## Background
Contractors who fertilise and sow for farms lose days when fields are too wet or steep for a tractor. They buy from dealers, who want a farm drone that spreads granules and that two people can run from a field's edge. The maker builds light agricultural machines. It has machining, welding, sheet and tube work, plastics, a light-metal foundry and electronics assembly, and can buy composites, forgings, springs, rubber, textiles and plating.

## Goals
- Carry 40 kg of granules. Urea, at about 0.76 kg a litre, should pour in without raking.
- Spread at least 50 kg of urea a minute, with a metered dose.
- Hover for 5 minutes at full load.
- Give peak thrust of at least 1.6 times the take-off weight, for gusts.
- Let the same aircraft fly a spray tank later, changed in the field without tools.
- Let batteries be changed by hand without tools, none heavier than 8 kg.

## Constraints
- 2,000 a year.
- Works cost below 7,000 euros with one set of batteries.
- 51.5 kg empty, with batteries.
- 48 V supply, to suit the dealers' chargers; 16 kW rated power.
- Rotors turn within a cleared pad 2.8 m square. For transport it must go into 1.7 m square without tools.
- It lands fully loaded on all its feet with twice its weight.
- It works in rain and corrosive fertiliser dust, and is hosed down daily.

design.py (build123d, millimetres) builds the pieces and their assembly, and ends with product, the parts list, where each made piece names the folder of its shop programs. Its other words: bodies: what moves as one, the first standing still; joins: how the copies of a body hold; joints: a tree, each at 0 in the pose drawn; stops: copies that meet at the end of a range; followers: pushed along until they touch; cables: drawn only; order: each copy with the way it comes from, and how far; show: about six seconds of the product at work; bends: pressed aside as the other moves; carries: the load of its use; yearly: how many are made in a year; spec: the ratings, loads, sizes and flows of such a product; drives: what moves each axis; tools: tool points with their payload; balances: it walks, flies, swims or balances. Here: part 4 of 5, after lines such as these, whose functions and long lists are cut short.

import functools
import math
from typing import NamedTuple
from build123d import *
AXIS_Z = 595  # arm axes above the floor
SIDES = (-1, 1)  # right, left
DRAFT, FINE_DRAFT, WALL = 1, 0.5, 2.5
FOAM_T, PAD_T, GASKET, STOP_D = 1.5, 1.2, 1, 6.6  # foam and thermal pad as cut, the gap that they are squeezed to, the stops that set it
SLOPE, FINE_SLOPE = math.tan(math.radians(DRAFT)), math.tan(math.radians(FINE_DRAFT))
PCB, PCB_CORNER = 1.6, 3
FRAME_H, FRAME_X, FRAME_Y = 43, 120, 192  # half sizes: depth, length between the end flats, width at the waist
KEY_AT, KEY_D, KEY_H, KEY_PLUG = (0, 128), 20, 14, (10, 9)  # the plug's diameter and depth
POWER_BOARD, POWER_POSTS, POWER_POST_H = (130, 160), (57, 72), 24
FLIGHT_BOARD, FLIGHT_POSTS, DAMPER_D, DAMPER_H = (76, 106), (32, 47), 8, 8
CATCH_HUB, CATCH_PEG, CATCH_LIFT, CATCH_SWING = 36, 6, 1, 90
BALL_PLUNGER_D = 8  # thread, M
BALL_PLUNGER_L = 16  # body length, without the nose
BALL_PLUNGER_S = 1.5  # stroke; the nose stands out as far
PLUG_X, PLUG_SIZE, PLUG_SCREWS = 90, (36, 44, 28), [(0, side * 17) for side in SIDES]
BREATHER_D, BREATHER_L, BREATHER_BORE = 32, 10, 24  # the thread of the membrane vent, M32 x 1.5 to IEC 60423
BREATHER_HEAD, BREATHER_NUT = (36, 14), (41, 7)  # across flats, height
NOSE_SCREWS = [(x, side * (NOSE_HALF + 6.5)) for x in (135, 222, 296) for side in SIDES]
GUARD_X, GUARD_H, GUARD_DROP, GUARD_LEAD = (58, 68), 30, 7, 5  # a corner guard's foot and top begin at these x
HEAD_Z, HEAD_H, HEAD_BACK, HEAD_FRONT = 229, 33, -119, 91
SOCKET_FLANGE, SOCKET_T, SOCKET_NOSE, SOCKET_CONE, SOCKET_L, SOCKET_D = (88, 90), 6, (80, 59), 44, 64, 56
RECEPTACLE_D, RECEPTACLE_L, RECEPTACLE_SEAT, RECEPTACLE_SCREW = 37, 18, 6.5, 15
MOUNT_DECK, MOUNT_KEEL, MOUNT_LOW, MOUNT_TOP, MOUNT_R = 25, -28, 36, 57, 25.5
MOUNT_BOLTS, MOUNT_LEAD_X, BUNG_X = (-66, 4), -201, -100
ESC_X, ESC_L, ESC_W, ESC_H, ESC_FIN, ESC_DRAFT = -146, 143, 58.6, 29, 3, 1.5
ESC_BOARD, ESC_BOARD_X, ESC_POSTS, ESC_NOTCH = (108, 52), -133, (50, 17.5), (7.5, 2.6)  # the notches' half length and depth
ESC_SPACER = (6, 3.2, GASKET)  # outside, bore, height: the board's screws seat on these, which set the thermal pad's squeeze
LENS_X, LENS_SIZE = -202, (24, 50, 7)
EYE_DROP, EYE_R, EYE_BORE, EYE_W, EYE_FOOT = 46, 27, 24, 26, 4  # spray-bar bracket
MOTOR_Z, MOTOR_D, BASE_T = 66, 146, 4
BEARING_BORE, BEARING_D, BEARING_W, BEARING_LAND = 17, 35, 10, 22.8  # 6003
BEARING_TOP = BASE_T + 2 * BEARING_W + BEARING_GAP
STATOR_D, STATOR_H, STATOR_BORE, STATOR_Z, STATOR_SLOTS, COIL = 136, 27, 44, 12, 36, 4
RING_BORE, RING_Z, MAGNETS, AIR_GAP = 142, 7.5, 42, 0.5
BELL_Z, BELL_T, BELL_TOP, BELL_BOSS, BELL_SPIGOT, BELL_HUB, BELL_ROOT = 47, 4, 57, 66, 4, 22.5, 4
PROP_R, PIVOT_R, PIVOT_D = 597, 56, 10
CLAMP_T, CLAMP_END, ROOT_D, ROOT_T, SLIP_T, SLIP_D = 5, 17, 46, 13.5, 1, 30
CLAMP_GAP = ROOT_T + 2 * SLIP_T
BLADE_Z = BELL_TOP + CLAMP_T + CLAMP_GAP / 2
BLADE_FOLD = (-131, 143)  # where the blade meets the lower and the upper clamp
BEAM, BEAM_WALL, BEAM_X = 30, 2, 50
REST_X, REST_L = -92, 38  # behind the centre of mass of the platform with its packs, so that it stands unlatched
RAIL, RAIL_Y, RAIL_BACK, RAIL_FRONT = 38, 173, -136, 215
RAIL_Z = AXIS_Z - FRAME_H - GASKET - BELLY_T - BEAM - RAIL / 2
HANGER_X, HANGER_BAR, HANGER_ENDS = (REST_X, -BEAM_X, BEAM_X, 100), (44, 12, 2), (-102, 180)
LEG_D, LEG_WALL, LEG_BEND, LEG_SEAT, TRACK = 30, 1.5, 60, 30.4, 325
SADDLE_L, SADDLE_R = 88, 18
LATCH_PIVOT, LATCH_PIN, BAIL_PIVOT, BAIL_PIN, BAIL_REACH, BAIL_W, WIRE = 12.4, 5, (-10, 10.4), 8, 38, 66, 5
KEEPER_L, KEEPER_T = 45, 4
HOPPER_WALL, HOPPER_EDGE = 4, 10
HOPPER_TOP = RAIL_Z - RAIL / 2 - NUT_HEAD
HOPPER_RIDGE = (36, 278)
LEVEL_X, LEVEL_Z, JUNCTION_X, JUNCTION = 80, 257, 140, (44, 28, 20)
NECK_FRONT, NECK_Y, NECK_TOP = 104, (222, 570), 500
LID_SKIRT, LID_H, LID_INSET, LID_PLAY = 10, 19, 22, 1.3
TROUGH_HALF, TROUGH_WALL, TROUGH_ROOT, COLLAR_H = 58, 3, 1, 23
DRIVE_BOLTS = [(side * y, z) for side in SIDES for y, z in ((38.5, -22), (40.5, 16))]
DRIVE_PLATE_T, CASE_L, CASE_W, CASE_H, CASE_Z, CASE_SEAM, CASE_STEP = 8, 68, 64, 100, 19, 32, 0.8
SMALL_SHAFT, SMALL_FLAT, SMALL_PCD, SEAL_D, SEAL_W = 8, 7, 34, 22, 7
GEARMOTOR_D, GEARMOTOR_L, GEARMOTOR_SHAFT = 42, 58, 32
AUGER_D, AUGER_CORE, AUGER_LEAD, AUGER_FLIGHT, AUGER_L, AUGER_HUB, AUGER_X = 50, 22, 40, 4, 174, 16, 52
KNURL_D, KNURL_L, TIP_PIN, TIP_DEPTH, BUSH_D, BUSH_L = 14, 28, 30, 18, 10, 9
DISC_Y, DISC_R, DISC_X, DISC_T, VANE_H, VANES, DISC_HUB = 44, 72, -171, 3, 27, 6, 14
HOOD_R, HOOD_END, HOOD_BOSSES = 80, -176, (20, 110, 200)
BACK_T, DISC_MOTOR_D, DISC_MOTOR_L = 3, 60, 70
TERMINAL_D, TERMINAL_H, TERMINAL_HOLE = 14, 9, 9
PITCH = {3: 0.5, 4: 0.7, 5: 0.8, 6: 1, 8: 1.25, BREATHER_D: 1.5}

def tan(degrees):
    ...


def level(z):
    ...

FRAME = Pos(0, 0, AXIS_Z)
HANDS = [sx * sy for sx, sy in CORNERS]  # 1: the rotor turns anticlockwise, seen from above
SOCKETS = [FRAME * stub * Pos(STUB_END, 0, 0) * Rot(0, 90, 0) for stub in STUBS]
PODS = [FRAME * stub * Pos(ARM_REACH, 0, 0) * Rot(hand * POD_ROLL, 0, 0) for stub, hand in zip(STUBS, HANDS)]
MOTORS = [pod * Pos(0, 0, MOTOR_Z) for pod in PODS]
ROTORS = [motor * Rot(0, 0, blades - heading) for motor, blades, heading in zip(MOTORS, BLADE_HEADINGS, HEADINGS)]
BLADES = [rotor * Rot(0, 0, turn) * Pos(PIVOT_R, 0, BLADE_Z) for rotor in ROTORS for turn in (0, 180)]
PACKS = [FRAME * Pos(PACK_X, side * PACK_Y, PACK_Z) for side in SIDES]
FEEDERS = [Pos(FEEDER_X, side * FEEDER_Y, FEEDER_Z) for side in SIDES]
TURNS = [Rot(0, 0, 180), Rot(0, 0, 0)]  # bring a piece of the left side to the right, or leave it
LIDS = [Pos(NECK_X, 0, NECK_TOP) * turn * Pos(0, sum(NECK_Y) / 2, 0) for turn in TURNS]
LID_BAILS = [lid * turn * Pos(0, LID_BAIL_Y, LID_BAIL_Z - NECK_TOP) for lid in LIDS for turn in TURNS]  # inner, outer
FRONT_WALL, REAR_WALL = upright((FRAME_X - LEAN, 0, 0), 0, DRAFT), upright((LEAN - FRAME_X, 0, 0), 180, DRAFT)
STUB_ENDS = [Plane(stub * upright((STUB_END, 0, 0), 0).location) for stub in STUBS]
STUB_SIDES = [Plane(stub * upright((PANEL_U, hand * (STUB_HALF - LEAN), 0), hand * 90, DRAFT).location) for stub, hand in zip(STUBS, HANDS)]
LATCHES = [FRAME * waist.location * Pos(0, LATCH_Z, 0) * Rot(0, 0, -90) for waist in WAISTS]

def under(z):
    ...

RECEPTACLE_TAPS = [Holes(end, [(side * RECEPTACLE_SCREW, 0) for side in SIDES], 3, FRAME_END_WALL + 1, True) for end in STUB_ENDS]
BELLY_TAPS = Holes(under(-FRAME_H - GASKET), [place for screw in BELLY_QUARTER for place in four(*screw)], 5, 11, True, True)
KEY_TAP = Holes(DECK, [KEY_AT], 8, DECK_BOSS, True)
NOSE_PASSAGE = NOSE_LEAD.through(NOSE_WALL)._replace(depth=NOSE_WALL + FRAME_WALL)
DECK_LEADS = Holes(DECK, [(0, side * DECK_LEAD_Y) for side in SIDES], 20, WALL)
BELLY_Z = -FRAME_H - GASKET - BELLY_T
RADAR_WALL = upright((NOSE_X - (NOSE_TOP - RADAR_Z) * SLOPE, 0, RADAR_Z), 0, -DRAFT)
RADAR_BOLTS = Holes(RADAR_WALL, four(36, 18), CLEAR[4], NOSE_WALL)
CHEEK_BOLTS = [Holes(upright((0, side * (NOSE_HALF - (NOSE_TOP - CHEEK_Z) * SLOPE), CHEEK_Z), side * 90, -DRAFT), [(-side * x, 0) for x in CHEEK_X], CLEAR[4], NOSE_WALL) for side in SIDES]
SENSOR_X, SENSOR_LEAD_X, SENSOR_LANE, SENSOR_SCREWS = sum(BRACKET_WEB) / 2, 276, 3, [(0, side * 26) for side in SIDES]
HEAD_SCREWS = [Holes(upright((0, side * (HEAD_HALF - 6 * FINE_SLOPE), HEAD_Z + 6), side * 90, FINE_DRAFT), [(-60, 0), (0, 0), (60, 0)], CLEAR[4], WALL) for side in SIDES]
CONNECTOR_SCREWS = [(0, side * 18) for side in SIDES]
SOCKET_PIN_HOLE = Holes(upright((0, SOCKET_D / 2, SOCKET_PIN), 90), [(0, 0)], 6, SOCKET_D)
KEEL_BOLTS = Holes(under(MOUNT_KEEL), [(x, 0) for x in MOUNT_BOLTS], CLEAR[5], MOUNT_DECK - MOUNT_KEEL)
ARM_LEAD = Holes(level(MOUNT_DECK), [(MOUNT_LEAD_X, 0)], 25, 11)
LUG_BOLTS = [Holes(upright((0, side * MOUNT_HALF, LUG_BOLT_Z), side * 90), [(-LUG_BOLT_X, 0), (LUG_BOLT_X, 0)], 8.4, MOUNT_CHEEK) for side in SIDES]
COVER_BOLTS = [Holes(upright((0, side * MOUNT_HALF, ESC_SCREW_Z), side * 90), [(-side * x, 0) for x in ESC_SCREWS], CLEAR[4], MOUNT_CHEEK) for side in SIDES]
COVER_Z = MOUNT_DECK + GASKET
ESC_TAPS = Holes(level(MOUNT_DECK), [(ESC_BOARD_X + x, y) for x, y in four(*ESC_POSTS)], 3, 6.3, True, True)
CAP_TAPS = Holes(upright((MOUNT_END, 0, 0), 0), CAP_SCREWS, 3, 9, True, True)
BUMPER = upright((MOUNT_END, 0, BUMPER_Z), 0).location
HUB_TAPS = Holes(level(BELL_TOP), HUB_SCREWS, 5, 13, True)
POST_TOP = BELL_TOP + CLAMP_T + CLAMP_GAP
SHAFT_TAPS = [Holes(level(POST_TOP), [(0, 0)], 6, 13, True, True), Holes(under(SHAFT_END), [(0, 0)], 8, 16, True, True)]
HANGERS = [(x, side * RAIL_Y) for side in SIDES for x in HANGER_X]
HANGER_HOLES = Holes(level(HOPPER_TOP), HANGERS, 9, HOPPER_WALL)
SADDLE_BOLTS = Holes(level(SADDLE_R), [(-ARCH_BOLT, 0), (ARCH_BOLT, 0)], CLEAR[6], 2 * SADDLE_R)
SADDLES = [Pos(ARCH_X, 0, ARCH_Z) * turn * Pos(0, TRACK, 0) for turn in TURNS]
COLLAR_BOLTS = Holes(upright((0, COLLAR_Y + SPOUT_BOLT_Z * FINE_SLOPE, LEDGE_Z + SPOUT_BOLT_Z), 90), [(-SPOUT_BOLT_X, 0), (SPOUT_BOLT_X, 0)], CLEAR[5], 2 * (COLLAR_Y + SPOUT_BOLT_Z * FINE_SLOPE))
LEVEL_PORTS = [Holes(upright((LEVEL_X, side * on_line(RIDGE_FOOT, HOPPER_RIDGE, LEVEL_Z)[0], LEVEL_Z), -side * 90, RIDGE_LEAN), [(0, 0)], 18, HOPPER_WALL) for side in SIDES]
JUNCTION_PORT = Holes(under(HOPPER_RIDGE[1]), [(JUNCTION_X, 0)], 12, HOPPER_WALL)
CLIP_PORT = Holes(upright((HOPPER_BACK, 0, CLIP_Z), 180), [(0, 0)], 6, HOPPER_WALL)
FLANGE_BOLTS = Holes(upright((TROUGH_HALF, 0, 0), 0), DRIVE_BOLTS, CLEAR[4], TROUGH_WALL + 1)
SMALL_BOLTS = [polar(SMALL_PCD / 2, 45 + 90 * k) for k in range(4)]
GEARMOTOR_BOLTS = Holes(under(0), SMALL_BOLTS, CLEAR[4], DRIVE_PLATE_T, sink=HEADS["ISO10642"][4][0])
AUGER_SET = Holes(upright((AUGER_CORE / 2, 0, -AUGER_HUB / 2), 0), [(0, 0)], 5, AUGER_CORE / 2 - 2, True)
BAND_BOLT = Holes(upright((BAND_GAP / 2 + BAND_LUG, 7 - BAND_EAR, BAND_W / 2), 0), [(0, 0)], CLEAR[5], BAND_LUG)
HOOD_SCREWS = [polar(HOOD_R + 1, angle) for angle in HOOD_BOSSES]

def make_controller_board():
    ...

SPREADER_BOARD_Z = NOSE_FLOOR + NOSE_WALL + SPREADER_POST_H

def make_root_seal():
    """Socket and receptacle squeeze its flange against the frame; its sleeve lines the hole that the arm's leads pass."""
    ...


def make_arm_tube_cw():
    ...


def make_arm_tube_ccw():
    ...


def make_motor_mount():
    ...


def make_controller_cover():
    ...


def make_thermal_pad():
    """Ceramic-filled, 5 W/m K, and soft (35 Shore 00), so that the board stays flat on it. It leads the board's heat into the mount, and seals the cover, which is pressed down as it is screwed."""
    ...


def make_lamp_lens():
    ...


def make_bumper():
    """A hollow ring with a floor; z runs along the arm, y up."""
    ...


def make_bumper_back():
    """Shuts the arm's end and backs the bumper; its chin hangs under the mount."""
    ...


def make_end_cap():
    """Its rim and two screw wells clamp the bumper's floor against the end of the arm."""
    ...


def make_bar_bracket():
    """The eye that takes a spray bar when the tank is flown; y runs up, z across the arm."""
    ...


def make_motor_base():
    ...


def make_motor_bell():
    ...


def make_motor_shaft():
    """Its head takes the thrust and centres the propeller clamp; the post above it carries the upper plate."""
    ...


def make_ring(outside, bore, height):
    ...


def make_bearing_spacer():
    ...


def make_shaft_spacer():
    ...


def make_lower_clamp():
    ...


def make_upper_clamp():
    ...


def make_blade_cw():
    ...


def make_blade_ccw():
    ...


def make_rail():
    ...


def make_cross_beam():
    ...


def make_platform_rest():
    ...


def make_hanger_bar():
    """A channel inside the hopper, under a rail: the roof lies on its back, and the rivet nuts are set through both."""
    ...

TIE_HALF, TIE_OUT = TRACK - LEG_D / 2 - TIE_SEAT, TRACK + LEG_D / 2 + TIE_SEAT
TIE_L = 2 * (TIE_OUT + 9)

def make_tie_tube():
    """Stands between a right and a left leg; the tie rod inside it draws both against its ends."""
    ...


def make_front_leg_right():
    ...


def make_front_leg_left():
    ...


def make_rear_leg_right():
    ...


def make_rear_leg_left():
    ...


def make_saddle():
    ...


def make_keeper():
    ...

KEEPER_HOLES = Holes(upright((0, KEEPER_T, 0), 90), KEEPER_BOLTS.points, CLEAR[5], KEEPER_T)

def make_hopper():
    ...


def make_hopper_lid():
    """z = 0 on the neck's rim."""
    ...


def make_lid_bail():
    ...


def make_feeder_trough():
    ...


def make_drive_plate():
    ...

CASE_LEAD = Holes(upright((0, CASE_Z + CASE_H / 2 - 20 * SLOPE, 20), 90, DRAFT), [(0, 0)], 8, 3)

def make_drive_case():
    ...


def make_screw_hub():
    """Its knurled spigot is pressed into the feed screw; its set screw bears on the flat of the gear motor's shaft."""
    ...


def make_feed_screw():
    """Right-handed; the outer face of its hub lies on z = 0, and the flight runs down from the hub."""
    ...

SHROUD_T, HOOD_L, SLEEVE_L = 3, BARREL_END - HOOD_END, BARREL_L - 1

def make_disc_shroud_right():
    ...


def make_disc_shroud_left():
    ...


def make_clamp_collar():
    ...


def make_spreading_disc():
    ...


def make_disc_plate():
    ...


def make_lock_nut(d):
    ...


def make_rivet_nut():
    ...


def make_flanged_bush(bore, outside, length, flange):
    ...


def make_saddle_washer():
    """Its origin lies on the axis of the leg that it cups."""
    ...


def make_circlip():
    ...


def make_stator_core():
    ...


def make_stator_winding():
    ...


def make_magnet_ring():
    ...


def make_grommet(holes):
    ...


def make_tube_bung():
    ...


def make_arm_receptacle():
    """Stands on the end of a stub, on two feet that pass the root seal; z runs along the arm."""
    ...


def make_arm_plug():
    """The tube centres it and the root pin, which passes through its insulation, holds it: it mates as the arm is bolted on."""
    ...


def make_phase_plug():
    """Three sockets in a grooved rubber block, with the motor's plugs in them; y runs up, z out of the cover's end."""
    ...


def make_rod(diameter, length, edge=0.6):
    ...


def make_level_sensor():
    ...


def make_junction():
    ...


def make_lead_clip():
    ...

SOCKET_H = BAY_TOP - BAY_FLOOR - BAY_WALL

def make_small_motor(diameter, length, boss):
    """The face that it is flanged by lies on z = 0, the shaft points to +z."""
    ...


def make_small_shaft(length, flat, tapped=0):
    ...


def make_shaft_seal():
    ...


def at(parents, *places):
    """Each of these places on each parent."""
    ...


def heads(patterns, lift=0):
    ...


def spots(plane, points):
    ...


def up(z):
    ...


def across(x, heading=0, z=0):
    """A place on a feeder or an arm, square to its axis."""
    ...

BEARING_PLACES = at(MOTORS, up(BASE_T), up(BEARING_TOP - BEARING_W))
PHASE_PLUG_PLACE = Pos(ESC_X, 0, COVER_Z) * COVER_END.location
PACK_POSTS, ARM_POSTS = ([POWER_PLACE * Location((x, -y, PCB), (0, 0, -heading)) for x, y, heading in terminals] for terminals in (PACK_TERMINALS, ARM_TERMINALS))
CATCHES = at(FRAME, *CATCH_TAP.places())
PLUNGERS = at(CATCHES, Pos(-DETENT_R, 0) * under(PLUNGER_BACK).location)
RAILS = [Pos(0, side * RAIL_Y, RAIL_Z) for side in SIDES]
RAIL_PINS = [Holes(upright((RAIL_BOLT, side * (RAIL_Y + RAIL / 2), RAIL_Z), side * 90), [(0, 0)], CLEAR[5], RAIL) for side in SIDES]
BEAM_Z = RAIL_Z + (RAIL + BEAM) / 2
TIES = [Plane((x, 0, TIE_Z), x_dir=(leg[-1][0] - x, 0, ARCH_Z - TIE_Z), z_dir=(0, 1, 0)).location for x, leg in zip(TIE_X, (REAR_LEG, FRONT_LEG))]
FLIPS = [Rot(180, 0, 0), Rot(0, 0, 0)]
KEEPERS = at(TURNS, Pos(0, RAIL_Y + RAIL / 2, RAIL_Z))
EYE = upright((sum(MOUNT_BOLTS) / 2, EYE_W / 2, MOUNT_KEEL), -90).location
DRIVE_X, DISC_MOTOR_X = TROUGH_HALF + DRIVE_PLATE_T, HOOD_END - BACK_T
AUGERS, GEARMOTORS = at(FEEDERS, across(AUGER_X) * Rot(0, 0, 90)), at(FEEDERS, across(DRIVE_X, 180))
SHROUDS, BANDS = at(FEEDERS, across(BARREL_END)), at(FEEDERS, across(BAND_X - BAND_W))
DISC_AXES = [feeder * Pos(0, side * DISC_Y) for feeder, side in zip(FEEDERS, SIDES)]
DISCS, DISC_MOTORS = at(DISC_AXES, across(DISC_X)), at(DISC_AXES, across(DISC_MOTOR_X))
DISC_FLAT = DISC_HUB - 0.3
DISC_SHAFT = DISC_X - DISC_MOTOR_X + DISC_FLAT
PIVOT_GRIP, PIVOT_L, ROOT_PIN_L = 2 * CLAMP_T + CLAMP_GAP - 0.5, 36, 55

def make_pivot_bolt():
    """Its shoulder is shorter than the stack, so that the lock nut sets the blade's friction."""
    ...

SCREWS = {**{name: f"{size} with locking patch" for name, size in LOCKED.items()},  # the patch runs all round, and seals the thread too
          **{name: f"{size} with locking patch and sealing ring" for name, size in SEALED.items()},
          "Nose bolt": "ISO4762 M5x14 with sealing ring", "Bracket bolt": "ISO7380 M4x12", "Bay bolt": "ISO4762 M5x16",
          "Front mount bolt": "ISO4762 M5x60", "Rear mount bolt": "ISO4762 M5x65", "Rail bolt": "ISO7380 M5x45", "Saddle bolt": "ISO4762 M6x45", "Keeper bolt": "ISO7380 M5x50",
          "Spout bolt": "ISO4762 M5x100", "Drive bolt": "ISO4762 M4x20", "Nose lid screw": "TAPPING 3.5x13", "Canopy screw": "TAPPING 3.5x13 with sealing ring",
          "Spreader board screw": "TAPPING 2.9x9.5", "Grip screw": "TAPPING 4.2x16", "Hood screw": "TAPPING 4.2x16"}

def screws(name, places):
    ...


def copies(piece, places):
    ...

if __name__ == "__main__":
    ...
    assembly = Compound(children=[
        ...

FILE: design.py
        *copies(make_root_seal(), SOCKETS),  # Root seal
        *copies(make_rod(SOCKET_PIN_HOLE.d, ROOT_PIN_L), at(SOCKETS, *SOCKET_PIN_HOLE.places(-(ROOT_PIN_L + SOCKET_D) / 2))),  # Root pin
        *copies(make_arm_receptacle(), SOCKETS),  # Arm receptacle
        *screws("Receptacle screw", at(FRAME, *heads(RECEPTACLE_TAPS, RECEPTACLE_SEAT))),  # Receptacle screw
        *copies(make_arm_plug(), SOCKETS),  # Arm plug
        *copies(make_tube_bung(), at(PODS, across(BUNG_X))),  # Tube bung
        *copies(make_arm_tube_cw(), PODS[0::2]),  # Arm tube CW
        *copies(make_arm_tube_ccw(), PODS[1::2]),  # Arm tube CCW
        *copies(make_motor_mount(), PODS),  # Motor mount
        *screws("Front mount bolt", at(PODS[:2], *KEEL_BOLTS.places())),  # Front mount bolt
        *screws("Rear mount bolt", at(PODS[2:], *KEEL_BOLTS.places(EYE_FOOT))),  # Rear mount bolt
        *copies(make_lock_nut(5), at(PODS, *KEEL_BOLTS.behind(KEEL_BOLTS.depth))),  # Mount nut
        *copies(make_bar_bracket(), at(PODS[2:], EYE)),  # Bar bracket
        *copies(make_flanged_bush(ARM_LEAD.d - 2, ARM_LEAD.d, 7, ARM_LEAD.d + 2.5), at(PODS, *ARM_LEAD.places())),  # Lead bush
        *copies(make_thermal_pad(), at(PODS, up(MOUNT_DECK))),  # Thermal pad
        *copies(make_ring(*ESC_SPACER), at(PODS, *ESC_TAPS.places())),  # Controller spacer
        *copies(make_controller_board(), at(PODS, Pos(ESC_BOARD_X, 0, COVER_Z))),  # Controller board
        *screws("Controller screw", at(PODS, *ESC_TAPS.places(GASKET + PCB))),  # Controller screw
        *copies(make_controller_cover(), at(PODS, Pos(ESC_X, 0, COVER_Z))),  # Controller cover
        *copies(make_phase_plug(), at(PODS, PHASE_PLUG_PLACE)),  # Phase plug
        *screws("Cover screw", at(PODS, *heads(COVER_BOLTS))),  # Cover screw
        *copies(make_lamp_lens(), at(PODS, Pos(LENS_X, 0, COVER_Z + ESC_H))),  # Lamp lens
        *copies(make_bumper_back(), at(PODS, BUMPER)),  # Bumper back
        *copies(make_bumper(), at(PODS, BUMPER * up(WALL))),  # Bumper
        *copies(make_end_cap(), at(PODS, BUMPER * up(WALL + 2))),  # End cap
        *screws("Cap screw", at(PODS, *CAP_TAPS.places(WALL + 4))),  # Cap screw

        *copies(make_motor_base(), MOTORS),  # Motor base
        *screws("Lug bolt", at(PODS, *heads(LUG_BOLTS))),  # Lug bolt
        *copies(make_ring(BEARING_D, BEARING_LAND + 0.1, BEARING_W), BEARING_PLACES),  # Bearing outer ring
        *copies(make_ring(BEARING_LAND, BEARING_BORE, BEARING_W), BEARING_PLACES),  # Bearing inner ring
        *copies(make_bearing_spacer(), at(MOTORS, up(BASE_T + BEARING_W))),  # Bearing spacer
        *copies(make_shaft_spacer(), at(MOTORS, up(BASE_T + BEARING_W))),  # Shaft spacer
        *copies(make_circlip(), at(MOTORS, up(BEARING_TOP))),  # Circlip
        *copies(make_stator_core(), at(MOTORS, up(STATOR_Z))),  # Stator core
        *copies(make_stator_winding(), at(MOTORS, up(STATOR_Z))),  # Stator winding
        *copies(make_magnet_ring(), at(ROTORS, up(RING_Z))),  # Magnet ring
        *copies(make_motor_bell(), ROTORS),  # Motor bell
        *copies(make_motor_shaft(), ROTORS),  # Motor shaft
        *copies(make_ring(22, 8.4, 2), at(ROTORS, up(BASE_T - 2))),  # Shaft washer
        *screws("Shaft screw", at(ROTORS, under(BASE_T - 2).location)),  # Shaft screw
        *copies(make_lower_clamp(), at(ROTORS, up(BELL_TOP))),  # Lower clamp
        *screws("Hub screw", at(ROTORS, *HUB_TAPS.places(CLAMP_T))),  # Hub screw
        *copies(make_upper_clamp(), at(ROTORS, up(POST_TOP))),  # Upper clamp
        *screws("Post screw", at(ROTORS, *SHAFT_TAPS[0].places(CLAMP_T))),  # Post screw
        *copies(make_pivot_bolt(), at(BLADES, up(BELL_TOP - BLADE_Z))),  # Pivot bolt
        *copies(make_lock_nut(8), at(BLADES, up(CLAMP_GAP / 2 + CLAMP_T))),  # Pivot nut
        *copies(make_ring(SLIP_D, PIVOT_D + 0.2, SLIP_T), at(BLADES, up(-CLAMP_GAP / 2), up(ROOT_T / 2))),  # Blade washer
        *copies(make_blade_cw(), BLADES[0:2] + BLADES[4:6]),  # Blade CW
        *copies(make_blade_ccw(), BLADES[2:4] + BLADES[6:8]),  # Blade CCW

        Location() * make_hopper(),  # Hopper-1
        *copies(make_hanger_bar(), [Pos(0, side * RAIL_Y, HOPPER_TOP - HOPPER_WALL) for side in SIDES]),  # Hanger bar
        *copies(make_rivet_nut(), HANGER_HOLES.places()),  # Rivet nut
        *copies(make_level_sensor(), heads(LEVEL_PORTS)),  # Level sensor
        JUNCTION_PORT.places()[0] * make_junction(),  # Junction-1
        CLIP_PORT.places()[0] * make_lead_clip(),  # Lead clip-1
        *copies(make_hopper_lid(), LIDS),  # Hopper lid
        *copies(make_lid_bail(), LID_BAILS),  # Lid bail
        *copies(make_rail(), RAILS),  # Rail
        *copies(make_cross_beam(), [Pos(side * BEAM_X, 0, BEAM_Z) for side in SIDES]),  # Cross beam
        *copies(make_platform_rest(), [Pos(REST_X, side * RAIL_Y, BEAM_Z) for side in SIDES]),  # Platform rest
        *screws("Hanger bolt", [Pos(x, y, RAIL_Z + RAIL / 2 + (BEAM_WALL if x <= BEAM_X else 0)) for x, y in HANGERS]),  # Hanger bolt
        *copies(make_keeper(), KEEPERS),  # Keeper
        *screws("Keeper bolt", at(KEEPERS, *KEEPER_HOLES.places())),  # Keeper bolt
        *copies(make_lock_nut(5), at(KEEPERS, *KEEPER_HOLES.behind(KEEPER_T + RAIL))),  # Keeper nut
        Location() * make_front_leg_right(),  # Front leg right-1
        Location() * make_front_leg_left(),  # Front leg left-1
        Location() * make_rear_leg_right(),  # Rear leg right-1
        Location() * make_rear_leg_left(),  # Rear leg left-1
        *screws("Rail bolt", heads(RAIL_PINS)),  # Rail bolt
        *copies(make_lock_nut(5), [place for pins in RAIL_PINS for place in pins.behind(RAIL)]),  # Rail nut
        *copies(make_saddle(), SADDLES),  # Saddle
        *screws("Saddle bolt", at(SADDLES, *SADDLE_BOLTS.behind(2 * SADDLE_R))),  # Saddle bolt
        *copies(make_lock_nut(6), at(SADDLES, *SADDLE_BOLTS.places())),  # Saddle nut
        *copies(make_tie_tube(), at(TIES, up(-TIE_HALF))),  # Tie tube
        *copies(make_saddle_washer(), at(at(TIES, up(-TRACK), up(TRACK)), *FLIPS)),  # Saddle washer
        *copies(make_rod(6, -TIE_L), at(TIES, up(TIE_L / 2))),  # Tie rod
        *copies(make_lock_nut(6), at(at(TIES, *FLIPS), up(TIE_OUT))),  # Tie nut

        *copies(make_feeder_trough(), FEEDERS),  # Feeder trough
        *screws("Spout bolt", at(FEEDERS[0] * TURNS[0], *COLLAR_BOLTS.places()) + at(FEEDERS[1], *COLLAR_BOLTS.places())),  # Spout bolt
        *copies(make_lock_nut(5), at([FEEDERS[0] * TURNS[0], FEEDERS[1]], *COLLAR_BOLTS.behind(COLLAR_BOLTS.depth))),  # Spout nut
        *copies(make_drive_plate(), at(FEEDERS, across(TROUGH_HALF))),  # Drive plate
        *copies(make_drive_case(), at(FEEDERS, across(DRIVE_X))),  # Drive case

        *copies(make_grommet(CASE_LEAD), at(at(FEEDERS, across(DRIVE_X)), *CASE_LEAD.places())),  # Lead grommet
        *screws("Drive bolt", at(FEEDERS, *FLANGE_BOLTS.places(DRIVE_PLATE_T + 3))),  # Drive bolt
        *copies(make_lock_nut(4), at(FEEDERS, *[Pos(0, y) * across(TROUGH_HALF - TROUGH_WALL - z * FINE_SLOPE, 180, z) for y, z in DRIVE_BOLTS])),  # Drive nut
        *copies(make_small_motor(GEARMOTOR_D, GEARMOTOR_L, DRIVE_PLATE_T - SEAL_W), GEARMOTORS),  # Gear motor
        *copies(make_small_shaft(GEARMOTOR_SHAFT, 20), at(GEARMOTORS, Rot(0, 0, 90))),  # Gear motor shaft
        *screws("Gear motor screw", at(at(FEEDERS, across(TROUGH_HALF)), *GEARMOTOR_BOLTS.places())),  # Gear motor screw
        *copies(make_shaft_seal(), at(GEARMOTORS, up(DRIVE_PLATE_T - SEAL_W))),  # Shaft seal
        *copies(make_feed_screw(), AUGERS),  # Feed screw
        *copies(make_screw_hub(), AUGERS),  # Screw hub
        *screws("Set screw", at(AUGERS, *AUGER_SET.places())),  # Set screw
        *copies(make_rod(SMALL_SHAFT, TIP_PIN, 0.8), at(AUGERS, up(TIP_DEPTH - AUGER_L - TIP_PIN))),  # Tip pin
        SHROUDS[0] * make_disc_shroud_right(),  # Disc shroud right-1
        SHROUDS[1] * make_disc_shroud_left(),  # Disc shroud left-1
        *copies(make_flanged_bush(SMALL_SHAFT + 0.08, BUSH_D + 0.08, BUSH_L, BUSH_D + 5), at(SHROUDS, up(BUSH_L - SHROUD_T))),  # Tip bush
        *copies(make_clamp_collar(), BANDS),  # Clamp collar
        *screws("Collar screw", at(BANDS, *BAND_BOLT.places())),  # Collar screw
        *copies(make_disc_plate(), [DISC_AXES[0] * across(HOOD_END, 180), DISC_MOTORS[1]]),  # Disc plate
        *screws("Hood screw", [axis * across(DISC_MOTOR_X, 180) * Pos(-side * x, y) for axis, side in zip(DISC_AXES, SIDES) for x, y in HOOD_SCREWS]),  # Hood screw
        *copies(make_small_motor(DISC_MOTOR_D, DISC_MOTOR_L, BACK_T), DISC_MOTORS),  # Disc motor
        *copies(make_small_shaft(DISC_SHAFT, DISC_FLAT, 11), DISC_MOTORS),  # Disc motor shaft
        *screws("Disc motor screw", at(DISC_MOTORS, *spots(level(BACK_T), SMALL_BOLTS))),  # Disc motor screw
        *copies(make_spreading_disc(), DISCS),  # Spreading disc
        *copies(make_ring(12, 4.3, 1), at(DISCS, up(DISC_HUB))),  # Disc washer
        *screws("Disc screw", at(DISCS, up(DISC_HUB + 1))),  # Disc screw
    ])


# ================================================================ the product
def made(material, finish, *names):
    return {name: {"folder": name.lower().replace(" ", "_"), "material": material, "finish": finish} for name in names}


def bought(name, material, finish, grams, **more):
    return {"bought": name, "material": material, "finish": finish, "grams": grams, **more}


def threads(d, points, start, end, male=False):
    return [{"male": male, "d": d, "pitch": PITCH[d], "from": [x, y, start], "to": [x, y, end]} for x, y in points]


def of(name, unit=0, count=1):
    """The copies of a piece that belong to one arm, pack or feeder."""
    return [f"{name}-{unit * count + n + 1}" for n in range(count)]


def one(name, unit=0):
    return f"{name}-{unit + 1}"


def each(unit, *names):
    """Names, or (name, count), as the copies of one unit."""
    return [copy for name in names for copy in (of(name, unit) if isinstance(name, str) else of(name[0], unit, name[1]))]


def point(place, *local):
    return list((place * Pos(*local)).position) if local else list(place.position)


def way(place, x=0, y=0, z=0):
    return list((place * Pos(x, y, z)).position - place.position)


def handed(name, arm, count=1):
    return of(f"{name} {'CCW' if HANDS[arm] > 0 else 'CW'}", arm // 2, count)


ARMS, PAIR, CENTRE = range(4), range(2), [(0, 0)]
UP, DOWN, AHEAD, ASTERN = [0, 0, 1], [0, 0, -1], [1, 0, 0], [-1, 0, 0]
SIDE_NAMES = ("right", "left")
BLACK, PAINT, ANODISED, RED = "#1c1d20 plastic", "#1c1d20 paint", "black anodised", "#d8261c plastic"
STATOR = "resin-coated wound stator 136 x 27 of a frameless outrunner motor, 78 KV, 48 V 4000 W"
LATCH = "toggle latch with adjustable M5 U-bolt and safety catch, stainless, 3200 N"
GEARMOTOR = "sealed brushless planetary gear motor 42 mm with driver and Hall sensors, 48 V 120 W, 900 rpm, 1 N m"
DISC_MOTOR = "sealed brushless motor 60 mm with CAN driver, 48 V 400 W, 3000 rpm, 1 N m"
PLUNGER = "ball plunger M8 x 16, slot, steel, 15 to 30 N, with locking patch"
ARM_CONNECTOR = "2 poles and 3 signal pins, 60 V 150 A, 200 A for 30 s"
PACK_CONNECTOR = "2 poles, CAN and key loop, 60 V 300 A, 450 A for 30 s"
PACK_KEY = "pull-out key for two 60 V 1 A loops, 20 N to pull, with its socket on a hollow M8 stud, sealed with the key in or out"
STAINLESS = "stainless steel 304"

PIECES = {
    **made("aluminium A380", PAINT, "Frame", "Arm socket", "Controller cover", "Motor base", "Motor bell"),
    **made("PA6-GF30", BLACK, "Side panel", "Handle", "Nose tray", "Nose lid", "Battery bay", "End cap", "Bumper back", "Bar bracket",
           "Feeder trough", "Drive case", "Disc shroud right", "Disc shroud left", "Spreading disc"),
    **made("PA6-GF30 V0", BLACK, "Battery head", "Corner guard"), **made("PA6-GF30", "#9aa0a6 plastic", "Battery grip"),
    **made("ASA", "#23272e plastic", "Dome"), **made("ASA", RED, "Canopy"), **made("TPU", RED, "Bumper"), **made("PC", "#58e08a plastic", "Lamp lens"),
    **made("HDPE", "#ddd5c4 plastic", "Hopper"), **made("PP", BLACK, "Hopper lid"), **made("acetal (POM)", BLACK, "Feed screw"),
    **made("aluminium 5052-H32", ANODISED, "Sensor bracket", "Disc plate"),
    **made("aluminium 5052-H32", "#9aa0a6 paint", "Battery shell", "Battery floor"),
    **made("aluminium 6061-T6", ANODISED, "Belly plate", "Lower clamp", "Upper clamp", "Drive plate", "Locating cone", "Battery catch",
           "Front leg right", "Front leg left", "Rear leg right", "Rear leg left"),
    **made("aluminium 6063-T6", ANODISED, "Motor mount", "Rail", "Cross beam", "Platform rest", "Hanger bar", "Tie tube", "Saddle", "Keeper", "Clamp collar"),
    **made("aluminium 6061-T6", "aluminium", "Bearing spacer", "Shaft spacer"), **made("stainless steel 303", "stainless steel", "Motor shaft", "Screw hub"),
    **made("foam", "black rubber", "Belly gasket", "Dome gasket", "Nose gasket", "Cell cushion"),  # closed-cell EPDM
    **made("rubber EPDM", "black rubber", "Cell pad", "Root seal"), **made("silicone", "grey rubber", "Thermal pad"),
    **made("FR4", "green plastic", "Power board", "Flight board", "Spreader board", "Controller board"),
    "Lid bail": {"folder": "lid_bail", "material": "stainless spring steel 301", "finish": "stainless steel", "flexible": True},
    **{f"Blade {hand}": bought(f"folding propeller blade 47 x 18 inch, {hand}, carbon fibre on a foam core, with a bushed eye", "carbon fibre", BLACK, 260) for hand in ("CW", "CCW")},
    **{f"Arm tube {hand}": bought(f"carbon fibre tube 45 x 2 x 630 mm, 70 GPa lengthwise, with an outer glass ply, drilled for {hand}", "carbon fibre", BLACK, 262) for hand in ("CW", "CCW")},
    **{name: {"bought": size, "finish": "stainless steel"} for name, size in SCREWS.items()},
    "Root screw": {"bought": SCREWS["Root screw"], "finish": "blackened steel"},
    **{name: {"bought": f"ISO10511 M{d}", "finish": "stainless steel"} for name, d in
       {"Mount nut": 5, "Pivot nut": 8, "Rail nut": 5, "Keeper nut": 5, "Saddle nut": 6, "Tie nut": 6, "Spout nut": 5, "Drive nut": 4}.items()},
    **{name: {"bought": f"ISO10511 M{d} with sealing ring", "finish": "stainless steel"} for name, d in {"Nose nut": 5, "Bracket nut": 4, "Bay nut": 5}.items()},
    **{name: bought(f"rubber grommet for a {holes.d} mm hole in a {holes.depth} mm wall", "rubber", "black rubber", grams) for name, holes, grams in
       (("Deck grommet", DECK_LEADS, 0.8), ("Nose grommet", NOSE_PASSAGE, 1.3), ("Lead grommet", CASE_LEAD, 0.3))},
    "Bay grommet": bought("slit rubber sealing insert for a 25 mm hole, two 10 mm leads and one of 3 mm", "rubber", "black rubber", 3),
    "Sensor grommet": bought("rubber sealing insert for a 14 mm hole and two 4 mm leads", "rubber", "black rubber", 1.2),
    "Radar grommet": bought("rubber sealing insert for a 12 mm hole and one 5 mm lead", "rubber", "black rubber", 1),
    "Tube bung": bought("hollow rubber bung for a 41 mm bore", "rubber", "black rubber", 8),
    "Arm plug": bought(f"keyed blind-mating plug, {ARM_CONNECTOR}", "PA6-GF30 V0", "#e0a020 plastic", 60),
    "Arm receptacle": bought(f"keyed blind-mating receptacle, {ARM_CONNECTOR}", "PA6-GF30 V0", "#e0a020 plastic", 40),
    "Phase plug": bought("three bullet connectors 5.5 mm in a rubber feed-through, 60 V 150 A, 200 A for 30 s", "rubber", "black rubber", 16),
    "Terminal post": bought("solder-in power terminal M6, tinned brass, 400 A", "brass", "tin", 9, threads=threads(6, CENTRE, TERMINAL_H, -PCB)),
    "Pack lug": bought("tubular cable lug 25 mm2, M6", "copper", "tin", 9), "Arm lug": bought("tubular cable lug 16 mm2, M6", "copper", "tin", 6),
    "Lead bush": bought("push-in nylon cable bush for a 25 mm hole", "PA6", BLACK, 0.8),
    "Lead clip": bought("push-in nylon clip for two 6 mm leads and a 6 mm hole", "PA6", BLACK, 3),
    "Tip bush": bought("flanged polymer plain bearing 8 x 10 x 10", "PA6", "grey plastic", 0.5),
    "Tip pin": {"bought": f"ISO2338 {SMALL_SHAFT}x{TIP_PIN}", "finish": "stainless steel"},
    "Saddle washer": bought("saddle washer M6 for 30 mm tube", "PA6-GF30", BLACK, 1.2),
    **{name: {"bought": "CLINCH M4", "finish": "stainless steel"} for name in ("Head nut", "Guard nut")},
    "Plunger body": bought(PLUNGER, "mild steel", "blackened steel", 4.79, threads=threads(BALL_PLUNGER_D, CENTRE, -BALL_PLUNGER_L, 0, True)),
    "Plunger ball": bought(PLUNGER, "hardened steel", "hardened steel", 0.372),
    "Tie rod": {"bought": f"ROD M6x{TIE_L}", "finish": "stainless steel"},
    "Catch screw": bought("shoulder screw 8 x 10, M6, ISO 7379, 12.9, zinc flake, with locking patch", "alloy steel 12.9", "zinc flake steel", 11.1, threads=threads(6, CENTRE, -2.6, -11, True)),
    "Wave washer": bought("three-turn wave spring washer 8.5 x 12, free 4.3 high, 45 N at 2", "stainless spring steel 301", "stainless spring steel", 0.3),
    "Bearing outer ring": {"bought": "BEARING 6003"}, "Bearing inner ring": {"bought": "BEARING 6003"},  # ordered with a rubber seal on each side
    "Circlip": bought("bore circlip DIN 472 35 x 1.5, groove 37 x 1.6", "spring steel", "blackened spring steel", 3.3, flexible=True),
    "Root pin": bought("grooved pin ISO 8740 6 x 55", STAINLESS, "stainless steel", 12),
    "Shaft washer": bought("washer 8.4 x 22 x 2", STAINLESS, "stainless steel", 5),
    "Disc washer": bought("large washer ISO 7093 M4", STAINLESS, "stainless steel", 0.8),
    "Bay washer": bought("large washer ISO 7093 M5", STAINLESS, "stainless steel", 1.2),
    "Controller spacer": bought("aluminium spacer ring 3.2 x 6 x 1", "aluminium", "aluminium", 0.05),
    "Blade washer": bought("PTFE friction washer 10.2 x 30 x 1", "PTFE", "white plastic", 1.4),
    "Pivot bolt": bought("low-head shoulder screw 10 x 25, M8, hardened", "stainless steel 420", "stainless steel", 27, threads=threads(8, CENTRE, PIVOT_GRIP, PIVOT_L, True)),
    "Rivet nut": bought("blind rivet nut M6, flat head, sheet 3-6, stainless", STAINLESS, "stainless steel", 4.3, threads=threads(6, CENTRE, -7.5, -14)),
    "Shaft seal": bought("rotary shaft seal 8 x 22 x 7, type A, nbr", "rubber", "black rubber", 5.1),
    "Damper": bought("rubber buffer mount 8 x 8 M3, stud and tapped hole", "rubber", "black rubber", 1.5, threads=threads(3, CENTRE, 0, -6, True) + threads(3, CENTRE, DAMPER_H, DAMPER_H - 5)),
    "Stator core": bought(STATOR, "electrical steel M270-35A", "dark grey steel", 780), "Stator winding": bought(STATOR, "copper", "copper", 420),
    "Magnet ring": bought("rotor ring 146 with 42 magnets for a frameless outrunner motor", "steel and NdFeB", "black paint", 450),
    "Satellite aerial": bought("active helical RTK aerial 25 x 54, 3.3 V, M8 stud", "ASA", BLACK, 25, threads=threads(8, CENTRE, 0, -10, True)),
    "Radio aerial": bought("2.4 GHz aerial 17 x 84, M8 stud", "ASA", BLACK, 20, threads=threads(8, CENTRE, 0, -10, True)),
    "Key socket": bought(PACK_KEY, "PA6", BLACK, 15, threads=threads(8, CENTRE, 0, -10, True)), "Pack key": bought(PACK_KEY, "PA6", RED, 10),
    "Radar": bought("obstacle radar, 1.5 to 40 m, 12 V 8 W", "ASA", BLACK, 480, threads=threads(4, RADAR_BOLTS.points, 0, 9)),
    "Camera": bought("pilot's camera 1080p with H.264 over USB, 12 V 2 W", "ASA", BLACK, 80, threads=threads(4, SENSOR_SCREWS, 0, 11)),
    "Terrain radar": bought("terrain radar, 12 V 2 W", "ASA", BLACK, 40),
    "Level sensor": bought("capacitive level sensor in a rubber bung", "rubber", "black rubber", 15),
    "Junction": bought("sealed junction box with four sockets, on a push-in stud", "PA6", BLACK, 35),
    "Module plug": bought("sealed connector, 14 poles, 60 V 25 A, with its flanged socket and gasket", "PA6-GF30", BLACK, 60, threads=threads(4, PLUG_SCREWS, 0, -10)),
    "Breather": bought("screw-in membrane vent M32 x 1.5 with sealing ring, oleophobic, IP68, 16 l/min at 12 mbar", "PA6", BLACK, 15, threads=threads(BREATHER_D, CENTRE, 0, -BREATHER_L, True)),
    "Breather nut": bought("nylon locknut M32 x 1.5", "PA6", BLACK, 5.5, threads=threads(BREATHER_D, CENTRE, 0, BREATHER_NUT[1])),
    "Cell stack": bought("lithium-polymer battery 13S 48.1 V 20 Ah 962 Wh in an insulating wrap, with fuse, protection board and thermistors; its output is off until the plug and the key are home", "pouch cells", "black plastic", 6000),
    "Pack plug": bought(f"keyed battery plug, {PACK_CONNECTOR}", "PA6-GF30 V0", BLACK, 70, threads=threads(4, CONNECTOR_SCREWS, HEAD_H - WALL, HEAD_H - WALL - 9)),
    "Pack socket": bought(f"keyed battery socket, {PACK_CONNECTOR}", "PA6-GF30 V0", BLACK, 130, threads=threads(4, CONNECTOR_SCREWS, -SOCKET_H, 9 - SOCKET_H)),
    "Latch base": bought(LATCH, STAINLESS, "stainless steel", 34), "Latch lever": bought(LATCH, STAINLESS, PAINT, 58), "Latch bail": bought(LATCH, STAINLESS, "stainless steel", 40),
    "Gear motor": bought(GEARMOTOR, "steel", "steel", 330, threads=threads(4, SMALL_BOLTS, 0, -9)), "Gear motor shaft": bought(GEARMOTOR, STAINLESS, "stainless steel", 19),
    "Disc motor": bought(DISC_MOTOR, "aluminium", ANODISED, 520, threads=threads(4, SMALL_BOLTS, 0, -9)),
    "Disc motor shaft": bought(DISC_MOTOR, STAINLESS, "stainless steel", 15, threads=threads(4, CENTRE, DISC_SHAFT, DISC_SHAFT - 11)),
}

# ---------------------------------------------------------------- bodies, joins and joints
LATCH_SWING, LID_BAIL_SWINGS = 110, {"inner": 110, "outer": 182}
BODIES, JOINS, JOINTS, STOPS, FOLLOWERS, DRIVES = {"frame": ["Frame-1"]}, [], [], [], [], []


def joint(name, kind, on, members, place, axis, **more):
    BODIES[name] = members
    JOINTS.append({"name": name, "type": kind, "on": on, "moves": name, "at": point(place), "axis": way(place, *axis), **more})


for k in ARMS:
    rotor, tube = f"rotor {k + 1}", handed("Arm tube", k)[0]
    joint(rotor, "hinge", "frame", each(k, "Motor bell", "Magnet ring", "Motor shaft", ("Bearing inner ring", 2), "Shaft spacer", "Shaft washer", "Shaft screw", "Lower clamp", ("Hub screw", 4),
                                        "Upper clamp", "Post screw", ("Pivot bolt", 2), ("Pivot nut", 2), ("Blade washer", 4)), MOTORS[k], (0, 0, HANDS[k]))
    # 78 rpm a volt gives 3750 rpm unloaded, and 0.122 N m an ampere: 13 N m at 106 A, 24 N m at 200 A. Full thrust, at 3000 rpm, takes 39 V and the winding's drop.
    DRIVES.append({"joint": rotor, "by": each(k, "Stator core", "Magnet ring"), "rated": 13, "peak": 24, "speed": 3750 * 6, "brake": False})
    for n, blade in enumerate(handed("Blade", k, 2)):
        name = f"blade {k + 1}{'ab'[n]}"
        joint(name, "hinge", rotor, [blade], BLADES[2 * k + n], (0, 0, HANDS[k]), range=list(BLADE_FOLD), holds_by=[of("Blade washer", 2 * k + n, 2)[1], blade])
    JOINS += [[tube, one("Arm socket", k), "glue"], [tube, one("Motor mount", k), "glue"], [*each(k, "Root pin", "Arm socket"), "press"], [*each(k, "Lamp lens", "Controller cover"), "glue"],
              [*each(k, "Stator core", "Motor base"), "glue"], [*each(k, "Magnet ring", "Motor bell"), "glue"], [*each(k, "Motor shaft", "Motor bell"), "press"],
              [*each(k, "Lead bush", "Motor mount"), "press"], [one("Tube bung", k), tube, "press"],
              [*each(k, "Circlip", "Motor base"), "snap"], *[[ring, one("Motor shaft", k), "press"] for ring in of("Bearing inner ring", k, 2)]]

# a hand pulls the key; in flight its own detent holds it
joint("pack key", "slide", "frame", ["Pack key-1"], FRAME * KEY_TAP.places()[0], UP, range=[0, KEY_PLUG[1] + 6], comes_out=True, holds_by="hand")
STOPS.append({"joint": "pack key", "at": 0, "between": ["Pack key-1", "Key socket-1"]})

PACK_PARTS = ["Battery head", ("Battery shell", 2), "Battery floor", ("Corner guard", 2), ("Guard nut", 4), ("Guard screw", 4), ("Cell pad", 2), ("Cell cushion", 2), "Cell stack",
              ("Head nut", 6), ("Head screw", 6), "Battery grip", ("Grip screw", 2), "Pack plug", ("Pack plug screw", 2)]
for k, side in enumerate(SIDE_NAMES):
    catch, shroud = f"{side} catch", f"Disc shroud {side}-1"
    joint(f"{side} screw", "hinge", "frame", each(k, "Feed screw", "Screw hub", "Set screw", "Tip pin", "Gear motor shaft"), AUGERS[k], UP)
    joint(f"{side} disc", "hinge", "frame", each(k, "Spreading disc", "Disc motor shaft", "Disc washer", "Disc screw"), DISCS[k], (0, 0, SIDES[k]))
    # a screw moves 57 cm3 a turn: at four fifths full, the two feed 82 litres a minute, and throwing that takes 0.85 N m a disc
    DRIVES += [{"joint": f"{side} screw", "by": each(k, "Gear motor", "Gear motor shaft"), "rated": 1, "peak": 2.5, "speed": 900 * 6, "brake": False},
               {"joint": f"{side} disc", "by": each(k, "Disc motor", "Disc motor shaft"), "rated": 1, "peak": 2, "speed": 3000 * 6, "brake": False}]
    joint(catch, "hinge", "frame", each(k, "Battery catch", "Plunger body"), CATCHES[k], DOWN, range=[0, CATCH_SWING], holds_by=[one("Plunger ball", k), "Frame-1"])
    joint(f"{catch} ball", "slide", catch, of("Plunger ball", k), PLUNGERS[k], DOWN, range=[0, BALL_PLUNGER_S])
    # a hand lifts packs and lids; in flight the catches and the bails hold them on their stops
    joint(f"{side} pack", "slide", "frame", each(k, *PACK_PARTS), PACKS[k], UP, range=[0, HEAD_Z + GUARD_DROP + 10], comes_out=True, holds_by="hand", after={catch: CATCH_SWING})
    bails = {f"{side} {end} bail": swing for end, swing in LID_BAIL_SWINGS.items()}
    for n, (name, swing) in enumerate(bails.items(), 2 * k):
        joint(name, "hinge", "frame", of("Lid bail", n), LID_BAILS[n], ASTERN, range=[0, swing], holds_by=[one("Lid bail", n), one("Hopper lid", k)])
    # a lid's inner corners lie under the frame: it is lifted off its neck, and then drawn out sideways
    joint(f"{side} lid", "slide", "frame", of("Hopper lid", k), LIDS[k], UP, range=[0, 2 * LID_SKIRT], comes_out=True, holds_by="hand", after=bails)
    joint(f"{side} latch", "hinge", "frame", of("Latch lever", k), LATCHES[k] * up(LATCH_PIVOT), (0, 1, 0), range=[0, LATCH_SWING])
    joint(f"{side} latch bail", "hinge", f"{side} latch", of("Latch bail", k), LATCHES[k] * Pos(BAIL_PIVOT[0], 0, BAIL_PIVOT[1]), (0, -1, 0), range=[-10, LATCH_SWING + 10])
    FOLLOWERS += [{"joint": f"{side} latch bail", "between": each(k, "Latch bail", "Keeper"), "pushed": True},
                  {"joint": f"{catch} ball", "between": [one("Plunger ball", k), "Frame-1"], "toward": -1}]
    STOPS += [{"joint": f"{side} pack", "at": 0, "between": [one("Battery head", k), "Battery bay-1"]}, {"joint": f"{side} lid", "at": 0, "between": [one("Hopper lid", k), "Hopper-1"]},
              *[{"joint": catch, "at": end, "between": [one("Battery catch", k), "Frame-1"]} for end in (0, CATCH_SWING)]]
    JOINS += [*[[shell, one("Battery floor", k), "weld"] for shell in of("Battery shell", k, 2)],  # spot welds
              *[[nut, one("Battery shell", n), "press"] for n in (2 * k, 2 * k + 1) for nut in of("Head nut", n, 3)], *[[nut, one("Battery floor", k), "press"] for nut in of("Guard nut", k, 4)],
              [one("Cell pad", 2 * k), one("Battery floor", k), "glue"], *[[one("Cell stack", k), sheet, "glue"] for sheet in each(k, ("Cell pad", 2), ("Cell cushion", 2))],
              [*each(k, "Shaft seal", "Drive plate"), "press"], [*each(k, "Screw hub", "Feed screw"), "press"], [*each(k, "Tip pin", "Feed screw"), "press"], [one("Tip bush", k), shroud, "press"],
              [one("Clamp collar", k), shroud, "clamp"], [shroud, one("Feeder trough", k), "clamp"], *[[nut, one("Hanger bar", k), "crimp"] for nut in of("Rivet nut", k, len(HANGER_X))]]
JOINS += [*[[stud, "Hopper-1", "snap"] for stud in each(0, ("Level sensor", 2), "Junction", "Lead clip")],
          *[[post, "Power board-1", "solder"] for post in of("Terminal post", 0, len(PACK_POSTS + ARM_POSTS))],
          *[[seal, "Frame-1", "press"] for seal in of("Bay grommet", 0, 2)], *[[seal, "Nose tray-1", "press"] for seal in each(0, "Sensor grommet", "Radar grommet")]]


# ---------------------------------------------------------------- order of assembly
def put(what, side=None, travel=40):
    return {"put": [what] if isinstance(what, str) else what, **({"from": list(side), "travel": travel} if side else {})}


def built_aside(name, steps, side, travel):
    return [{"group": name, "steps": steps}, put("@" + name, side, travel)]


def motor_steps(k):
    above, below = way(MOTORS[k], z=1), way(MOTORS[k], z=-1)
    bearings = list(zip(of("Bearing outer ring", k, 2), of("Bearing inner ring", k, 2)))
    bell = [put(one("Motor bell", k)), put(one("Motor shaft", k), above, 70), put(one("Magnet ring", k), below, 60)]
    return [put(one("Motor base", k)), put(list(bearings[0]), above, 50), put(each(k, "Bearing spacer", "Shaft spacer"), above), put(list(bearings[1]), above), put(one("Circlip", k), above),
            put(each(k, "Stator core", "Stator winding"), above, 50), *built_aside(f"bell {k + 1}", bell, above, 60), put(one("Shaft washer", k), below), put(one("Shaft screw", k), below, 60)]


def arm_steps(k):
    above, below, out, inward, right, left = (way(PODS[k], *v) for v in (UP, DOWN, AHEAD, ASTERN, (0, -1, 0), (0, 1, 0)))
    bolts = [put(of("Front mount bolt", k, 2), below, 70)] if k < 2 else [put(one("Bar bracket", k - 2), below), put(of("Rear mount bolt", k - 2, 2), below, 150)]
    return [put(handed("Arm tube", k)), put(one("Tube bung", k), out, 150), put(one("Arm plug", k), inward, 80), put(one("Arm socket", k), inward, 80),
            put(one("Root pin", k), way(SOCKETS[k], y=1), 80), put(one("Motor mount", k), out, 260), *bolts, put(of("Mount nut", k, 2), above), put(one("Lead bush", k), above),
            put(one("Thermal pad", k), above), put(of("Controller spacer", k, 4), above), put(one("Controller board", k), above), put(of("Controller screw", k, 4), above), put(one("Phase plug", k), above),
            put(one("Controller cover", k), above), put(one("Lamp lens", k), above), put(of("Cover screw", 2 * k, 2), right), put(of("Cover screw", 2 * k + 1, 2), left),
            put(one("Bumper back", k), out), put(one("Bumper", k), out), put(one("End cap", k), out, 50), put(of("Cap screw", k, 2), out, 60),
            *built_aside(f"motor {k + 1}", motor_steps(k), above, 50), put(of("Lug bolt", 2 * k, 2), right), put(of("Lug bolt", 2 * k + 1, 2), left)]


def propeller_steps(k):
    above, washers = way(MOTORS[k], z=1), of("Blade washer", k, 4)
    steps = [put(one("Lower clamp", k)), put(of("Pivot bolt", k, 2), way(MOTORS[k], z=-1)), put(washers[0::2], above), put(handed("Blade", k, 2), above, 60), put(washers[1::2], above),
             put(one("Upper clamp", k), above), put(of("Pivot nut", k, 2), above)]
    return [*built_aside(f"propeller {k + 1}", steps, above, 50), put(of("Hub screw", k, 4), above, 50), put(one("Post screw", k), above)]


def pack_steps(k):
    head = [put(one("Battery head", k)), put(one("Battery grip", k), UP), put(of("Grip screw", k, 2), UP, 60), put(one("Pack plug", k), DOWN), put(of("Pack plug screw", k, 2), UP, 60)]
    cells = [put(one("Cell stack", k)), *[put(cushion, UP, 120) for cushion in of("Cell cushion", k, 2)], put(one("Cell pad", 2 * k + 1), UP)]
    steps = [put(one("Battery floor", k)), put(of("Guard nut", k, 4), UP)]
    for n, side in enumerate(SIDES, 2 * k):
        steps += built_aside(f"shell {n + 1}", [put(one("Battery shell", n)), put(of("Head nut", n, 3), (0, -side, 0))], (0, side, 0), 70)
    return [*steps, put(of("Corner guard", k, 2), DOWN), put(of("Guard screw", k, 4), DOWN), put(one("Cell pad", 2 * k), UP, 260), *built_aside(f"cells {k + 1}", cells, UP, 260),
            *built_aside(f"head {k + 1}", head, UP, 50), *[put(of("Head screw", n, 3), holes.plane.z_dir) for n, holes in enumerate(HEAD_SCREWS, 2 * k)]]


def feeder_steps(k):
    """The spout bolts are cross pins: their lock nuts are only run up to the collar."""
    drive = [put(one("Drive plate", k)), put(one("Shaft seal", k), ASTERN), put(each(k, "Gear motor", "Gear motor shaft"), AHEAD), put(of("Gear motor screw", k, 4), ASTERN, 50)]
    disc = [put(one("Disc plate", k)), put(each(k, "Disc motor", "Disc motor shaft"), ASTERN), put(of("Disc motor screw", k, 4), AHEAD),
            put(one("Spreading disc", k), AHEAD), put(one("Disc washer", k), AHEAD), put(one("Disc screw", k), AHEAD)]
    screw = [put(one("Feed screw", k)), put(one("Screw hub", k), AHEAD), put(one("Tip pin", k), ASTERN)]
    shroud = [put(f"Disc shroud {SIDE_NAMES[k]}-1"), put(one("Tip bush", k), AHEAD, 90)]
    steps = [put(one("Feeder trough", k)), *built_aside(f"screw drive {k + 1}", drive, AHEAD, 40), put(one("Drive case", k), AHEAD, 70), put(of("Drive bolt", k, 4), AHEAD, 90),
             put(one("Lead grommet", k), UP), put(of("Drive nut", k, 4), ASTERN, 200), *built_aside(f"feed screw {k + 1}", screw, ASTERN, 200), put(one("Set screw", k), UP, 120),
             put(one("Clamp collar", k), ASTERN, 80), *built_aside(f"shroud {k + 1}", shroud, ASTERN, 90), put(one("Collar screw", k), (0, 1, 0), 100),
             *built_aside(f"disc drive {k + 1}", disc, ASTERN, 50), put(of("Hood screw", k, 3), ASTERN, 100)]
    return [*built_aside(f"feeder {k + 1}", steps, DOWN, 60), put(of("Spout bolt", k, 2), (0, SIDES[k], 0), 120), put(of("Spout nut", k, 2), (0, -SIDES[k], 0), 20)]


def module_steps():
    steps = [put("Hopper-1")]
    for k, side in enumerate(SIDES):
        out, inward, heel = (0, side, 0), (0, -side, 0), [HANGER_ENDS[0], side * (RAIL_Y - HANGER_BAR[0] / 2), HOPPER_TOP]
        rail = [put(one("Rail", k)), put(one("Keeper", k), out), put(of("Keeper bolt", k, 2), out, 55), put(of("Keeper nut", k, 2), inward, 20)]
        # a hanger bar goes in crosswise by the filler neck, and is swung under its rail
        steps += [{"put": of("Hanger bar", k), "turn": {"at": heel, "axis": UP, "angle": -side * 90}, "path": [[0, 0, -6], [0, side * (NECK_Y[0] + 150), 0], [0, 0, 60]]},
                  put(of("Rivet nut", k, len(HANGER_X)), UP), put(one("Level sensor", k), LEVEL_PORTS[k].plane.z_dir, 30), *built_aside(f"rail {k + 1}", rail, UP, 60)]
    steps += [put("Junction-1", DOWN, 80), put("Lead clip-1", ASTERN), *feeder_steps(0), *feeder_steps(1)]
    for k, (side, name) in enumerate(zip(SIDES, SIDE_NAMES)):
        out, inward = (0, side, 0), (0, -side, 0)
        steps += [put(f"Rear leg {name}-1", ASTERN, 200), put(one("Saddle", k), AHEAD, 250), put(f"Front leg {name}-1", AHEAD, 250), put(one("Rail bolt", k), out, 50), put(one("Rail nut", k), inward, 20),
                  put(of("Saddle nut", k, 2), out, 12), put(of("Saddle bolt", k, 2), DOWN, 50), put(one("Hopper lid", k), UP), put(of("Lid bail", k, 2), UP, 60)]
    steps += [put(each(0, ("Cross beam", 2), ("Platform rest", 2)), UP), put(of("Hanger bolt", 0, len(HANGERS)), UP, 100)]
    for k, end in enumerate((ASTERN, AHEAD)):
        washers, nuts = of("Saddle washer", k, 4), of("Tie nut", k, 2)
        steps += [*[put(washers[n::2], (0, side, 0), 20) for n, side in enumerate(SIDES)], put(one("Tie tube", k), end), put(one("Tie rod", k), (0, 1, 0), TIE_L),
                  *[put(nut, (0, side, 0), 20) for nut, side in zip(nuts, SIDES)]]
    return steps


FORWARD, BACKWARD = FRONT_WALL.z_dir, REAR_WALL.z_dir
NOSE_STEPS = [put("Nose tray-1"), put("Sensor grommet-1", UP, 90), put("Radar grommet-1", -RADAR_WALL.z_dir, 20), put("Radar-1", AHEAD), put(of("Radar screw", 0, 4), -RADAR_WALL.z_dir),
              *built_aside("sensors", [put("Sensor bracket-1"), put("Camera-1", UP, 120), put("Terrain radar-1", DOWN), put(of("Sensor screw", 0, 2), DOWN)], DOWN, 60),
              *[step for k in PAIR for step in (put(of("Bracket bolt", k, 2), CHEEK_BOLTS[k].plane.z_dir), put(of("Bracket nut", k, 2), -CHEEK_BOLTS[k].plane.z_dir, 20))],
              put("Spreader board-1", UP, 90), put(of("Spreader board screw", 0, 4), UP, 90)]
ORDER = [put("Frame-1"), put(of("Deck grommet", 0, 2), UP), *built_aside("nose", NOSE_STEPS, AHEAD, 40), put(of("Nose bolt", 0, 4), -FORWARD), put(of("Nose nut", 0, 4), FORWARD, 15), put("Nose grommet-1", FORWARD, 15),
         put("Battery bay-1", ASTERN), put(of("Bay washer", 0, 6), BACKWARD), put(of("Bay bolt", 0, 6), BACKWARD), put(of("Bay nut", 0, 6), -BACKWARD, 20),
         put(of("Bay grommet", 0, 2), -BACKWARD, 20), put(of("Pack socket", 0, 2), UP, 110), put(of("Pack socket screw", 0, 4), DOWN),
         *built_aside("power board", [put("Power board-1"), put(of("Terminal post", 0, 12), DOWN)], DOWN, 80), put(of("Power board screw", 0, 4), DOWN, 80),
         put(each(0, ("Pack lug", 4), ("Arm lug", 8)), DOWN, 80), put(of("Terminal screw", 0, 12), DOWN, 80), put(of("Satellite aerial", 0, 2) + of("Radio aerial", 0, 2), UP), put("Key socket-1", UP), put(of("Damper", 0, 4), UP),
         put("Flight board-1", UP), put(of("Flight board screw", 0, 4), UP), put("Dome gasket-1", UP), put("Dome-1", UP), put(of("Dome screw", 0, 4), UP, 70),
         put(of("Handle", 0, 2), UP), put(of("Handle screw", 0, 4), UP, 90), put("Pack key-1", UP), put("Nose gasket-1", UP),
         *built_aside("canopy", [put("Nose lid-1"), put("Canopy-1", UP), put(of("Canopy screw", 0, 4), DOWN)], UP, 80), put(of("Nose lid screw", 0, len(NOSE_SCREWS)), UP, 90)]
for k in ARMS:
    outward = STUB_ENDS[k].z_dir
    ORDER += [put(one("Root seal", k), outward), put(one("Arm receptacle", k), outward), put(of("Receptacle screw", k, 2), outward),
              *built_aside(f"arm {k + 1}", arm_steps(k), outward, 40), put(of("Root screw", k, 8), outward, 30),
              put(one("Side panel", k), STUB_SIDES[k].z_dir, 20), put(of("Panel screw", k, 4), STUB_SIDES[k].z_dir, 20)]
BELLY_STEPS = [put("Belly plate-1"), put("Module plug-1", DOWN), put(of("Plug screw", 0, 2), UP), put(of("Locating cone", 0, 4), DOWN), put(of("Cone screw", 0, 4), UP),
               put("Breather-1", DOWN), put("Breather nut-1", UP)]
ORDER += [put("Belly gasket-1", DOWN), *built_aside("belly", BELLY_STEPS, DOWN, 90), put(of("Belly screw", 0, len(BELLY_TAPS.points)), DOWN), *built_aside("spreader", module_steps(), DOWN, 120)]
for k in PAIR:
    ORDER += [{"put": each(k, "Latch base", "Latch lever", "Latch bail"), "path": [way(LATCHES[k], x=4), way(LATCHES[k], z=12), way(LATCHES[k], -60, 0, 12)]},
              put(of("Latch screw", k, 2), way(LATCHES[k], z=1)), *built_aside(f"pack {k + 1}", pack_steps(k), UP, 280),
              put(one("Battery catch", k), UP), put(one("Wave washer", k), UP), put(one("Catch screw", k), UP), put(each(k, "Plunger body", "Plunger ball"), UP)]
ORDER += [step for k in ARMS for step in propeller_steps(k)]

# ---------------------------------------------------------------- harness
def cable(d, colour, *legs, body="frame"):
    """Runs through corners, each leg given as (place, points), with bends of a little over three diameters."""
    corners = [Vector(point(place, *p)) for place, points in legs for p in points]
    ways = [(b - a).normalized() for a, b in zip(corners, corners[1:])]
    through = [(corners[0], ways[0])]
    for corner, before, after in zip(corners[1:], ways, ways[1:]):
        reach = max(3.3 * d * tan(before.get_angle(after) / 2), 2)
        through += [(corner - before * reach, before), (corner + after * reach, after)]
    return {"d": d, "finish": f"{colour} rubber", "through": [[body, list(p), list(v)] for p, v in (*through, (corners[-1], ways[-1]))]}


POWER_Z, FLIGHT_Z, NOSE_Z, ESC_Z = FRAME_H - POWER_POST_H - PCB, FRAME_H + DAMPER_H + PCB, SPREADER_BOARD_Z + PCB, COVER_Z + PCB  # the boards' faces
WORLD, JUNCTION_Z, PLUG_Z = Location(), HOPPER_RIDGE[1] - JUNCTION[2], AXIS_Z + BELLY_Z - PLUG_SIZE[2]  # their undersides
